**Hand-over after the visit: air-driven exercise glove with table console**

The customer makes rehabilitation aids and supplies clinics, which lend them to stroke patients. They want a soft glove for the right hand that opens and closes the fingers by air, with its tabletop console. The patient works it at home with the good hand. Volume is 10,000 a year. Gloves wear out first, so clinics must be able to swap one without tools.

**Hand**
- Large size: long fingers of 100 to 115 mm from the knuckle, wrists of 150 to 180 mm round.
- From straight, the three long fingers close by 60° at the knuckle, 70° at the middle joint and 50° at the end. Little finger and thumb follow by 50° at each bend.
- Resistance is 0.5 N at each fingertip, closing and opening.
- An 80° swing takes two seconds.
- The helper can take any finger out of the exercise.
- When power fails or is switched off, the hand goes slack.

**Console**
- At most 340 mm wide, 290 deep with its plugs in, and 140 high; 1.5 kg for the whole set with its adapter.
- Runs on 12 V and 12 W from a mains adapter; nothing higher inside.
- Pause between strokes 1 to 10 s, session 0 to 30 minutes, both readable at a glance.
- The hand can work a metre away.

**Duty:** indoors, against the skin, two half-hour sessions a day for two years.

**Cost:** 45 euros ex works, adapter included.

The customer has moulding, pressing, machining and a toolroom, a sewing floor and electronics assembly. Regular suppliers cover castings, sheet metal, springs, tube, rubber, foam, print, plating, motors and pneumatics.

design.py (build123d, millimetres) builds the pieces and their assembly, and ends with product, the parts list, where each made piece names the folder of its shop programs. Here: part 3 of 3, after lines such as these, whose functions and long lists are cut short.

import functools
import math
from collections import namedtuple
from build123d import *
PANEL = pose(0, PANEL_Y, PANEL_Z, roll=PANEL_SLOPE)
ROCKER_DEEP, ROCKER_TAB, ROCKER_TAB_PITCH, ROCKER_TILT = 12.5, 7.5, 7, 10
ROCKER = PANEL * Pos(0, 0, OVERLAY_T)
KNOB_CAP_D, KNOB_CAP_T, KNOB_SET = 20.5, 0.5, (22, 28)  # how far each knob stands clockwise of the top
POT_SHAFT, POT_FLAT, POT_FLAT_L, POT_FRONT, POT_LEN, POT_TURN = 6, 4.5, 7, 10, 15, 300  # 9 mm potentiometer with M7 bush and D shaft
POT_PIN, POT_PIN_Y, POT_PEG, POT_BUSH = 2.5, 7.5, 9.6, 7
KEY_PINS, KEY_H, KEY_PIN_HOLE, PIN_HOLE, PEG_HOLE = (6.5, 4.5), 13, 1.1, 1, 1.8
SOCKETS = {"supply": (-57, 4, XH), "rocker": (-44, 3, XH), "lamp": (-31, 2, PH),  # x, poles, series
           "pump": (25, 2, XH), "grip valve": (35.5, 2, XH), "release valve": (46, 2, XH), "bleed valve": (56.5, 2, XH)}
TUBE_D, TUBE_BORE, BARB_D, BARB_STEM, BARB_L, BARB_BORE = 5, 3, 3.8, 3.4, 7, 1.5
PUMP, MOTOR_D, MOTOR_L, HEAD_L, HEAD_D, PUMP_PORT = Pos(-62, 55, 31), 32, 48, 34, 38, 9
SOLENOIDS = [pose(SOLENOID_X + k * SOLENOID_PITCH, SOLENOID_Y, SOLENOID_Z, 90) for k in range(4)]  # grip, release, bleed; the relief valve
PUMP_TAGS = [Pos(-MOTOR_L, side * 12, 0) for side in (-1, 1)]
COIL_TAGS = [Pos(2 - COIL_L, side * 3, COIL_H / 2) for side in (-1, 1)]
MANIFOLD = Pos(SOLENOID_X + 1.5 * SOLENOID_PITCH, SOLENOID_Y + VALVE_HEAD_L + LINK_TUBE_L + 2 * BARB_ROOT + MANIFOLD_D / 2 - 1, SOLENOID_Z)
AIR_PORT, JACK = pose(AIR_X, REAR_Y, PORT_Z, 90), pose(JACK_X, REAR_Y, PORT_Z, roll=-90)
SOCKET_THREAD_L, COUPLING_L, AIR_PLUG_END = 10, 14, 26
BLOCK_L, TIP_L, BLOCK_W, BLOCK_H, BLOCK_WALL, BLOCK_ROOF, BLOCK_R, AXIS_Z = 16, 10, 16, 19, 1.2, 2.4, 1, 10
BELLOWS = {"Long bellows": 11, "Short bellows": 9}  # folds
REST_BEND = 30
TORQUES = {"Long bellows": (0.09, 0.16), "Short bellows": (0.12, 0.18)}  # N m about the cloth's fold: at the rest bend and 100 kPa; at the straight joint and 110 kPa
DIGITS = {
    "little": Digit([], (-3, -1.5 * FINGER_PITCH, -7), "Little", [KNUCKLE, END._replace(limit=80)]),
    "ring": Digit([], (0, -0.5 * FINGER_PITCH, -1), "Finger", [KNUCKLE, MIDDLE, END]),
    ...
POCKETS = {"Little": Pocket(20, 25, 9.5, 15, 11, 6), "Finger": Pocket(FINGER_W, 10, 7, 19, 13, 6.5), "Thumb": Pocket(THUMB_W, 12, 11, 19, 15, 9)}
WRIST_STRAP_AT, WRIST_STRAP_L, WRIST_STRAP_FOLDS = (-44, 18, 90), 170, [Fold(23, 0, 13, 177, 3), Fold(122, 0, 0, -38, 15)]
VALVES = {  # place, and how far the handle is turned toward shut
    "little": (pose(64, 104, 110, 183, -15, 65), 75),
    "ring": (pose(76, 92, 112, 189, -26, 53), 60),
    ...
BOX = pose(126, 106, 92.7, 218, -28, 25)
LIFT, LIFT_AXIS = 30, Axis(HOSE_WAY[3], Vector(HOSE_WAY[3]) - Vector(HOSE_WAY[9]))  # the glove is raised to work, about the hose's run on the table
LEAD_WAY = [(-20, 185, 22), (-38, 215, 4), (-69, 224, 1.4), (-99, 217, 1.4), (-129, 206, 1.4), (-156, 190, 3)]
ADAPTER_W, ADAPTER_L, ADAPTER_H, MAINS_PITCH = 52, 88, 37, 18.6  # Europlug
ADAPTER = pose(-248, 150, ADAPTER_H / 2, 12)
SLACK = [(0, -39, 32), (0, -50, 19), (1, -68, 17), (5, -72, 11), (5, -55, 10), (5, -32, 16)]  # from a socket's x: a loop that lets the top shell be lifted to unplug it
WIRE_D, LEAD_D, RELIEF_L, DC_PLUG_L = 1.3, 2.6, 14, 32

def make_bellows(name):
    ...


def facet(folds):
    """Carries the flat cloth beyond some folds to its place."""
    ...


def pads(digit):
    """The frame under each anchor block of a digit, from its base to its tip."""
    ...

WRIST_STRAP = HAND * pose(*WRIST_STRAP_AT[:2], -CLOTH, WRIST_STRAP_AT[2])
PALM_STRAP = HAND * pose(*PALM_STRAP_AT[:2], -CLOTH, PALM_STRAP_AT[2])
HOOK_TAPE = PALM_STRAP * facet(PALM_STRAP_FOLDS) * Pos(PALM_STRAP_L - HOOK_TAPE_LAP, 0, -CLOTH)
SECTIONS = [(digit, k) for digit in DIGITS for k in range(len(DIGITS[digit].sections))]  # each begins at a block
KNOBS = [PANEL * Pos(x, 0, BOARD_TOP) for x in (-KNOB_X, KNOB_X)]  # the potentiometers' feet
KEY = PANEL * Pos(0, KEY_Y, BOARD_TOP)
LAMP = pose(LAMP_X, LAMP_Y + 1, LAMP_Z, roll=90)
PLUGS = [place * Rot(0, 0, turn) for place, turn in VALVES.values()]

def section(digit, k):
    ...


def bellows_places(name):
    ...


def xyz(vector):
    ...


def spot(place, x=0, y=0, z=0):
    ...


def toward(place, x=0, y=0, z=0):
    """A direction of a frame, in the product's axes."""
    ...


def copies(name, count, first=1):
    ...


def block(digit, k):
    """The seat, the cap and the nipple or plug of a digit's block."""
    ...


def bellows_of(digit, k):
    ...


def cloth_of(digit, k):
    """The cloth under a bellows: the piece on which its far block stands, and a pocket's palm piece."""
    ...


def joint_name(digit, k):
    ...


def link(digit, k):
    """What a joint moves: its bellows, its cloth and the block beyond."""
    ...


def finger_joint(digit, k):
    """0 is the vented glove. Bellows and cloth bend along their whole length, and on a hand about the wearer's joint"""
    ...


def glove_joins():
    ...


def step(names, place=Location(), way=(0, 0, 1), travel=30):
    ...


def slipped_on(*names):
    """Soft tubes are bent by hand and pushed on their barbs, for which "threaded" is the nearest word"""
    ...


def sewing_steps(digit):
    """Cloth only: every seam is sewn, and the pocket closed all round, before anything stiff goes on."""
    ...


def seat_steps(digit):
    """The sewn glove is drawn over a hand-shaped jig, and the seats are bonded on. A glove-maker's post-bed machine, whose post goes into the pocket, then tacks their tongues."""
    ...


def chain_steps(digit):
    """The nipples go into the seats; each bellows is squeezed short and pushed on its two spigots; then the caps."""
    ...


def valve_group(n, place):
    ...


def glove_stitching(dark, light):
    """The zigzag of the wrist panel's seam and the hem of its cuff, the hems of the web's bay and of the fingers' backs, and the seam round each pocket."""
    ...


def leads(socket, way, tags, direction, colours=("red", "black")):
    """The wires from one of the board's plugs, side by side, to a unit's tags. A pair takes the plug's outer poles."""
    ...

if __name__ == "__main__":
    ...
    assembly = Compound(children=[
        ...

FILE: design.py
        *[place * make_bellows("Short bellows") for place in bellows_places("Short bellows")],  # Short bellows
    ])

    def made(name, material, finish, **more):
        return {name: {"folder": name.lower().replace(" ", "_"), "material": material, "finish": finish, **more}}

    def bought(name, what, material, finish, grams, **more):
        return {name: {"bought": what, "material": material, "finish": finish, "grams": grams, **more}}

    def tube(name, material, finish, bar):
        return {name: {"bought": f"{material} tube 5 x 3, cut to length, for vacuum and {bar} bar", "material": material, "finish": finish, "flexible": True, "tube": TUBE_D}}

    def thread(male, d, pitch, start, end):
        return [{"male": male, "d": d, "pitch": pitch, "from": start, "to": end}]

    WHITE, ORANGE, BLACK_CLOTH, BLACK = "#f1eff3 plastic", "#ff7f14 fabric", "#19191b fabric", "#222226 plastic"
    ROCKER_NAME = "snap-in rocker switch with green 12 V lamp, bezel 21 x 15, for a 3 mm panel, 1-pole, 10 A"
    POT_NAME = "upright board potentiometer 10k linear, 9 mm, M7 x 0.75 bush with nut, 6 mm D shaft, 300 degrees"
    KEY_NAME = "tactile switch 6 x 6 x 13, through-hole, 1.6 N"
    SUPPLY_NAME = "mains plug adapter 100-240 V to 12 V 2 A, Europlug, lead with barrel plug 5.5 x 2.1"
    COUPLING_NAME = "miniature air quick coupling, M8 panel socket and elbow plug, barbs for 3 mm bore, 6 bar"
    BOARD_SOCKETS, BOARD_PLUGS = ([*copies(f"Two-pole {part}", 4), *(f"{kind} {part}-1" for kind in ("Three-pole", "Four-pole", "Signal"))] for part in ("socket", "plug"))
    OPEN = {f"{digit} valve": -turn for digit, (_, turn) in VALVES.items()}
    RELEASE = {joint_name(*s): -REST_BEND for s in SECTIONS}
    GRIP = {joint_name(digit, k): section(digit, k).limit - REST_BEND for digit, k in SECTIONS}
    VENTED = dict.fromkeys(GRIP, 0)
    GLOVE = ["Wrist panel-1", "Wrist strap-1", "Hook patch-1", "Palm strap-1", "Hook tape-1", "Wrist box base-1", "Wrist box lid-1", *copies("Box screw", 2), "Distributor-1", *copies("Gallery plug", 2),
             *copies("Valve body", 5), *copies("Valve seal", 5), *(f"{digit.capitalize()} {name} tube-1" for digit in DIGITS for name in ("finger", "branch")),
             *(name for digit in DIGITS for name in block(digit, 0))]

    product = {
        "name": "Pneumatic hand rehabilitation glove with air console",
        "yearly": 10000,
        "pieces": functools.reduce(dict.__or__, [
            made("Base tray", "ABS", "#8b929c plastic"),
            made("Top shell", "ABS", WHITE),
            made("Front insert", "PC", "#131315 plastic"),
            made("Overlay", "PET", "#fa8570 plastic", flexible=True),
            made("Knob", "ABS", "chrome"),
            made("Knob cap", "aluminium 5052-H32", "aluminium"),
            made("Control board", "FR4", "green plastic"),
            made("Pump sleeve", "rubber", "black rubber"),
            made("Valve clamp", "ABS", WHITE),
            *(made(name, "ABS", BLACK) for name in ("Wrist box base", "Wrist box lid", "Distributor", "Gallery plug")),
            made("Valve body", "acetal (POM)", BLACK),
            made("Valve plug", "acetal (POM)", "#ff7a0a plastic"),
            made("Valve seal", "rubber NBR", "black rubber"),
            *(made(name, "ABS", WHITE) for name in ("Block cap", "Tip cap", "Block seat", "Tip seat")),
            *(made(name, "acetal (POM)", WHITE) for name in ("Link nipple", "End plug")),
            made("Inlet nipple", "acetal (POM)", BLACK),
            *(made(name, "LDPE", BLACK, flexible=True) for name in BELLOWS),
            # The cloth is nylon-faced neoprene, loop-faced where it is black, and the two hook pieces are hook tape
            *(made(name, "fabric", BLACK_CLOTH) for name in ("Wrist panel", "Wrist strap", "Hook patch", "Hook tape")),
            *(made(name, "fabric", ORANGE) for name in ("Palm strap", "Web", "Index piece", "Knuckle piece", "Middle piece")),
            *(made(f"{name} pocket {side}", "fabric", ORANGE) for name in POCKETS for side in ("back", "palm")),
            {"Case screw": {"bought": "TAPPING 2.9x13"}, "Board screw": {"bought": "TAPPING 2.2x9.5"}, "Box screw": {"bought": "TAPPING 2.2x6.5"}},
            {f"{name} screw": {"bought": "TAPPING 2.9x9.5"} for name in ("Insert", "Sleeve", "Clamp")},
            {"Panel nut": {"bought": "ISO4035 M8x1"}, "DC jack": {"bought": "JACK 5.5x2.1"}, "Valve clip": {"bought": "DIN6799 3.2"}},
            {"Lamp": {"bought": "LED 5", "finish": "#1f7a3c plastic"}},
            bought("Sleeve washer", "large or penny washer ISO7093 M3, 9 x 0.8, zinc steel", "mild steel", "zinc steel", 0.35),
            bought("Foam pad", "self-adhesive EPDM foam pad 14 x 10 x 3", "foam", "black rubber", 0.06),
            bought("Foot", "grey stick-on rubber bumper, 16 across, 5 high", "polyurethane", "grey rubber", 0.9),
            bought("Potentiometer", POT_NAME, "zinc steel", "zinc steel", 3.4, threads=thread(True, POT_BUSH, 0.75, [0, 0, POT_FRONT + 0.5], [0, 0, POT_FRONT + 5])),
            bought("Potentiometer shaft", POT_NAME, "aluminium", "aluminium", 1.1),
            bought("Potentiometer nut", POT_NAME, "nickel brass", "nickel", 0.7, threads=thread(False, POT_BUSH, 0.75, [0, 0, 0], [0, 0, 2])),
            bought("Key switch", KEY_NAME, "pa6", "black plastic", 0.25),
            bought("Key button", KEY_NAME, "pom", "grey plastic", 0.13),
            bought("Rocker housing", ROCKER_NAME, "pa66", "black plastic", 3.2),
            bought("Rocker", ROCKER_NAME, "pc", "#14201a plastic", 1.1),
            *(bought(f"{word}-pole {part}", f"JST XH connector, {poles} poles, 3 A, header and crimp housing", "pa66", "white plastic", 0.3)
              for word, poles in (("Two", 2), ("Three", 3), ("Four", 4)) for part in ("socket", "plug")),
            *(bought(f"Signal {part}", "JST PH connector, 2 poles, 2 A, header and crimp housing", "pa66", "white plastic", 0.15) for part in ("socket", "plug")),
            bought("Adapter", SUPPLY_NAME, "black plastic", "black plastic", 127),
            bought("DC plug", SUPPLY_NAME, "pvc", "black pvc", 5),
            bought("Air socket", COUPLING_NAME, "nickel brass", "nickel", 9, threads=thread(True, 8, 1, [0, 0, 0], [-SOCKET_THREAD_L, 0, 0])),
            bought("Air plug", COUPLING_NAME, "pom", "black plastic", 2),
            bought("Pump", "diaphragm air pump 12 V 0.6 A, 5.5 L/min, +150 / -70 kPa", "steel and plastic", "zinc steel", 148),
            bought("Reversing valve", "miniature solenoid air valve 3/2, 12 V 0.15 A, -80 to +150 kPa", "steel and plastic", "zinc steel", 22),
            bought("Bleed valve", "miniature solenoid air valve 2/2, normally open, 12 V 0.15 A, -80 to +150 kPa", "steel and plastic", "zinc steel", 21),
            bought("Relief valve", "spring relief valve, opens at 110 kPa, barb for 3 mm bore", "pom", "white plastic", 2),
            bought("Intake filter", "push-on air filter and silencer, porous polyethylene, 4 mm", "HDPE", "white plastic", 0.5),
            bought("Manifold", "barbed manifold, five ports for 3 mm bore", "PP", "white plastic", 3),
            *(tube(f"{name} tube", "silicone", "#e6e6e0 rubber", 1.5) for name in ("Link", "Pressure", "Suction", "Socket")),
            *(tube(f"{digit.capitalize()} {name} tube", "TPU", "black rubber", 4) for digit in DIGITS for name in ("finger", "branch")),
            tube("Hose", "TPU", "black rubber", 4),
        ]),
        "bodies": {
            "console": ["Base tray-1"],
            "glove": GLOVE,
            **{joint_name(digit, k): link(digit, k) for digit, k in SECTIONS},
            **{f"{digit} valve": [f"Valve plug-{n}", f"Valve clip-{n}"] for n, digit in enumerate(DIGITS, 1)},
            **{name: [f"Knob-{n}", f"Knob cap-{n}", f"Potentiometer shaft-{n}"] for n, name in enumerate(("interval", "time"), 1)},
            "rocker": ["Rocker-1"],
            "key": ["Key button-1"],
        },
        "joins": [
            *([name, "Base tray-1", "glue"] for name in copies("Foot", 4)),
            *([name, "Valve clamp-1", "glue"] for name in copies("Foam pad", 3)),
            ["Overlay-1", "Top shell-1", "glue"], ["Rocker housing-1", "Top shell-1", "snap"], ["Lamp-1", "Front insert-1", "glue"],
            *([f"Knob-{n}", f"Potentiometer shaft-{n}", "press"] for n in (1, 2)),
            *([f"Knob cap-{n}", f"Knob-{n}", "glue"] for n in (1, 2)),
            *([name, "Control board-1", "solder"] for name in [*copies("Potentiometer", 2), "Key switch-1", *BOARD_SOCKETS]),
            ["DC plug-1", "DC jack-1", "press"], ["Pump-1", "Pump sleeve-1", "press"], ["Intake filter-1", "Reversing valve-2", "press"],
            *([f"Link tube-{n}", name, "press"] for n, valve in enumerate([*copies("Reversing valve", 2), "Bleed valve-1", "Relief valve-1"], 1) for name in (valve, "Manifold-1")),
            *([f"{name} tube-1", unit, "press"] for n, name in enumerate(("Pressure", "Suction"), 1) for unit in ("Pump-1", f"Reversing valve-{n}")),
            ["Socket tube-1", "Manifold-1", "press"], ["Socket tube-1", "Air socket-1", "press"],
            *glove_joins(),
        ],
        "joints": [
            # The glove only lies on the console. Its wearer lifts it off, and it then hangs on its hose alone
            {"name": "glove", "type": "hinge", "on": "console", "moves": "glove", "at": xyz(LIFT_AXIS.position), "axis": xyz(LIFT_AXIS.direction), "range": [0, LIFT],
             "flexes": "Hose-1", "holds_by": "hand"},
            *(finger_joint(*s) for s in SECTIONS),
            *({"name": f"{digit} valve", "type": "hinge", "on": "glove", "moves": f"{digit} valve", "at": spot(place), "axis": toward(place, z=1),
               "range": [-turn, 90 - turn], "holds_by": [f"Valve seal-{n}", f"Valve plug-{n}"]} for n, (digit, (place, turn)) in enumerate(VALVES.items(), 1)),
            *({"name": name, "type": "hinge", "on": "console", "moves": name, "at": spot(place, z=POT_FRONT), "axis": toward(place, z=-1),
               "range": [-POT_TURN / 2 - angle, POT_TURN / 2 - angle]} for name, place, angle in zip(("interval", "time"), KNOBS, KNOB_SET)),
            {"name": "rocker", "type": "hinge", "on": "console", "moves": "rocker", "at": spot(ROCKER, z=1), "axis": toward(ROCKER, y=1), "range": [0, 2 * ROCKER_TILT]},
            {"name": "key", "type": "slide", "on": "console", "moves": "key", "at": spot(KEY, z=KEY_H), "axis": toward(KEY, z=-1), "range": [0, 0.25]},
        ],
        "stops": [{"joint": f"{digit} valve", "at": end - turn, "between": [f"Valve plug-{n}", f"Valve body-{n}"]}
                  for n, (digit, (_, turn)) in enumerate(VALVES.items(), 1) for end in (0, 90)],
        "slings": [*([cloth, joint_name(digit, k - 1), joint_name(digit, k)] for digit, k in SECTIONS for cloth in cloth_of(digit, k) if cloth != "Index piece-1"),
                   ["Index piece-1", "index knuckle", "thumb base"], ["Wrist panel-1", "glove", "index knuckle"]],
        # A bellows works on 124 mm2, and a fold of its wall springs back by 5.2 N a mm. Its thrust is taken by the cloth, 11 under its axis; the torques are about that cloth.
        # Grip at 100 kPa pushes 12.4 N at rest. Against a finger that resists, a long bellows arches from 9.5 N and a short one not at all. So arched, a long one holds
        # 0.16 N m at the straight joint, 0.09 at rest, 0.06 at 50 degrees and 0.03 at 70; a short one 0.17, 0.12, 0.07, and 0.02 at 80.
        # Release at -70 kPa pulls 8.7 N at rest, and 4.5 N with a wearer's knuckle straight (12 mm shorter). A fold is strained 10% at full bend, and 16% on the outside of a full arch.
        # Held at 17 mm of stretch, the wall stays round beyond a full vacuum, so the pump's own limit serves and there is no vacuum relief.
        "drives": [{"joint": joint_name(digit, k), "by": [block(digit, k)[2], bellows_of(digit, k)], "speed": 40,
                    **dict(zip(("rated", "peak"), TORQUES[section(digit, k).bellows]))} for digit, k in SECTIONS],
        "tools": [{"on": block(digit, len(DIGITS[digit].sections))[0], "at": spot(pads(digit)[-1]), "payload_kg": 0.05} for digit in DIGITS],

        # 12 V, 2 A from the adapter: DC jack, "supply" plug, 1.5 A slow fuse, rocker ("rocker" plug: feed, switched 12 V, the lamp's return).
        # Switched 12 V: pump 0.6 A (Q1, "pump" plug); grip, release and bleed valve 0.15 A each (Q2 to Q4, their plugs). The rocker cuts them all, and the bleed valve then vents the glove.
        # 5 V, 30 mA from the board's regulator: controller, both potentiometers, key and buzzer on the board, and the green lamp ("lamp" plug).
        # Grip: pump, grip valve and bleed valve on. Release: pump, release valve and bleed valve on. After 3 s, in which the whole hand fills, only the bleed valve stays on and holds the air.
        # Each coil pulls in on the full 12 V for 0.1 s, and is then held at 60% duty and 20 kHz, which keeps it cool on the tray's ribs.
        # Pause or time up: all off. The controller's program is left out
        "cables": [
            {"d": LEAD_D, "finish": "black pvc", "through": [["console", spot(JACK, z=DC_PLUG_L), toward(JACK, z=1)], *(["console", list(p)] for p in LEAD_WAY),
                                                             ["console", spot(ADAPTER, ADAPTER_L / 2 + RELIEF_L), toward(ADAPTER, -1)]]},
            *leads("supply", [(-58, -38, 30), (-64, -52, 14), (-50, -60, 11), (-38, -38, 15), (-24, 12, 52), (-20, 45, 58), (-16, 80, 50)], [JACK * Pos(x, 0, -13) for x in (-2.5, 2.5)], (0, 0, 1)),
            *leads("rocker", [(-36, -28, 42), (-12, -18, 56)], [ROCKER * Pos(k * ROCKER_TAB_PITCH, 0, -ROCKER_DEEP - ROCKER_TAB) for k in (-1, 0, 1)], (0, 0, 1), ("red", "yellow", "black")),
            *leads("lamp", [(-24, -40, 30), (-4, -55, 28)], [LAMP * Pos(x, 0, -4) for x in (-1.27, 1.27)], (0, 0, 1)),
            *leads("pump", [(22, -40, 30), (14, -58, 13), (-4, -56, 11), (-18, -20, 11), (-60, 14, 12), (-112, 18, 22), (-130, 44, 31)], [PUMP * tag * Pos(-5, 0, 0) for tag in PUMP_TAGS], (1, 0, 0)),
            *(lead for n, name in enumerate(("grip valve", "release valve", "bleed valve")) for lead in
              leads(name, [*((SOCKETS[name][0] + x, y, z) for x, y, z in SLACK), (SOLENOIDS[n].position.X, -26, 38)], [SOLENOIDS[n] * tag * Pos(0, 0, 4) for tag in COIL_TAGS[::-1]], (0, 0, -1))),
            *glove_stitching(BLACK_CLOTH, "#d9660c fabric"),  # sewing thread
        ],
        "order": [
            {"put": ["Base tray-1"]},
            step(copies("Foot", 4), way=(0, 0, -1)),
            {"group": "pump", "steps": [{"put": ["Pump-1"]}, step("Pump sleeve-1", way=(-1, 0, 0), travel=50)]},
            step("@pump", travel=60), step(copies("Sleeve washer", 2), travel=60), step(copies("Sleeve screw", 2), travel=60),
            {"group": "valves", "steps": [
                {"put": ["Manifold-1"]}, step(copies("Link tube", 4), way=(0, -1, 0)),
                step([*copies("Reversing valve", 2), "Bleed valve-1", "Relief valve-1"], way=(0, -1, 0)), step("Intake filter-1", way=(0, -1, 0))]},
            {"group": "clamp", "steps": [{"put": ["Valve clamp-1"]}, step(copies("Foam pad", 3), way=(0, 0, -1))]},
            step("@valves", travel=60), step("@clamp", travel=60), step(copies("Clamp screw", 2), travel=60),
            step(["DC jack-1", "Air socket-1"], way=(0, 1, 0)),
            {"put": copies("Panel nut", 2), "path": [[0, -20, 0], [0, 0, 50]]},
            *slipped_on("Pressure tube-1", "Suction tube-1", "Socket tube-1"),
            {"group": "board", "steps": [
                {"put": ["Control board-1"]},
                *(step([f"Potentiometer-{n}", f"Potentiometer shaft-{n}"], PANEL) for n in (1, 2)), step(["Key switch-1", "Key button-1"], PANEL),
                step(BOARD_SOCKETS, PANEL, (0, 0, -1))]},
            {"group": "insert", "steps": [{"put": ["Front insert-1"]}, step("Lamp-1", way=(0, 1, 0))]},
            *({"group": f"knob {n}", "steps": [{"put": [f"Knob-{n}"]}, step(f"Knob cap-{n}", PANEL)]} for n in (1, 2)),
            {"group": "top", "steps": [
                {"put": ["Top shell-1"]}, step("Overlay-1", PANEL), step(["Rocker housing-1", "Rocker-1"], PANEL, travel=40),
                {"put": ["@board"], "path": [toward(PANEL, z=-18), [0, 0, -90]]},
                step(copies("Board screw", 4), PANEL, (0, 0, -1), 60),
                step(copies("Potentiometer nut", 2), PANEL), step("@knob 1", PANEL), step("@knob 2", PANEL),
                step("@insert", way=(0, 0, -1)), step(copies("Insert screw", 2), way=(0, 0, -1)),
                step(BOARD_PLUGS, PANEL, (0, 0, -1), 60)]},
            step("@top", travel=60), step(copies("Case screw", 4), way=(0, 0, -1), travel=80),
            *(valve_group(n, place) for n, place in enumerate(PLUGS, 1)),
            {"group": "wrist box", "steps": [
                {"put": ["Distributor-1"]}, step("Gallery plug-1", BOX, (0, 1, 0)), step("Gallery plug-2", BOX, (0, -1, 0)), *slipped_on("Hose-1"),
                step("Wrist box base-1", BOX, (0, 0, -1)), step("Wrist box lid-1", BOX), step(copies("Box screw", 2), BOX, (0, 0, -1)),
                *(step(f"{digit.capitalize()} branch tube-1", BOX, (1, 0, 0), 60) for digit in DIGITS)]},
            {"group": "glove", "steps": [
                {"put": ["Wrist panel-1"]},
                step("Wrist strap-1", WRIST_STRAP, (0, 0, -1), 60), step("Hook patch-1", WRIST_STRAP * facet(WRIST_STRAP_FOLDS), (1, 0, 0), 80),
                step("Palm strap-1", PALM_STRAP, (0, 0, -1), 60), step("Hook tape-1", HOOK_TAPE, (0, 0, -1), 60),
                *(s for stage in (sewing_steps, seat_steps, chain_steps) for digit in DIGITS for s in stage(digit)),
                *(s for n, (digit, (place, _)) in enumerate(VALVES.items(), 1) for s in
                  (step(f"{digit.capitalize()} finger tube-1", pads(digit)[0], (-1, 0, 0), 70), step(f"@valve {n}", place, (-1, 0, 0), 60))),
                step("@wrist box", BOX, (-1, 0, 0), 60)]},
            step(["Air plug-1", "DC plug-1"], way=(0, 1, 0)), step("@glove", travel=120), step("Adapter-1", travel=100),
        ],
        "show": [
            {"move": {**OPEN, "interval": -90, "time": 50, "glove": LIFT}, "seconds": 0.8},
            {"move": {"rocker": 2 * ROCKER_TILT, "key": 0.25}, "seconds": 0.2},
            {"light": True, "move": {"key": 0}, "seconds": 0.2},
            *({"move": stroke, "seconds": seconds} for stroke, seconds in ((RELEASE, 0.8), (GRIP, 2), (RELEASE, 2), (VENTED, 0.8))),
        ],
        "spec": {
            "grams": 1300,
            "volts": 12, "watts": 12,
            "flows": [{"of": "air", "bar": 1.1, "in": spot(MANIFOLD), "out": spot(pads(digit)[-1], -TIP_L / 2 - 1, 0, AXIS_Z), "bore": 1.2,
                       "open": {f"{digit} valve": -turn}, "shut": {f"{digit} valve": 90 - turn}} for digit, (_, turn) in VALVES.items()],
        },
    }
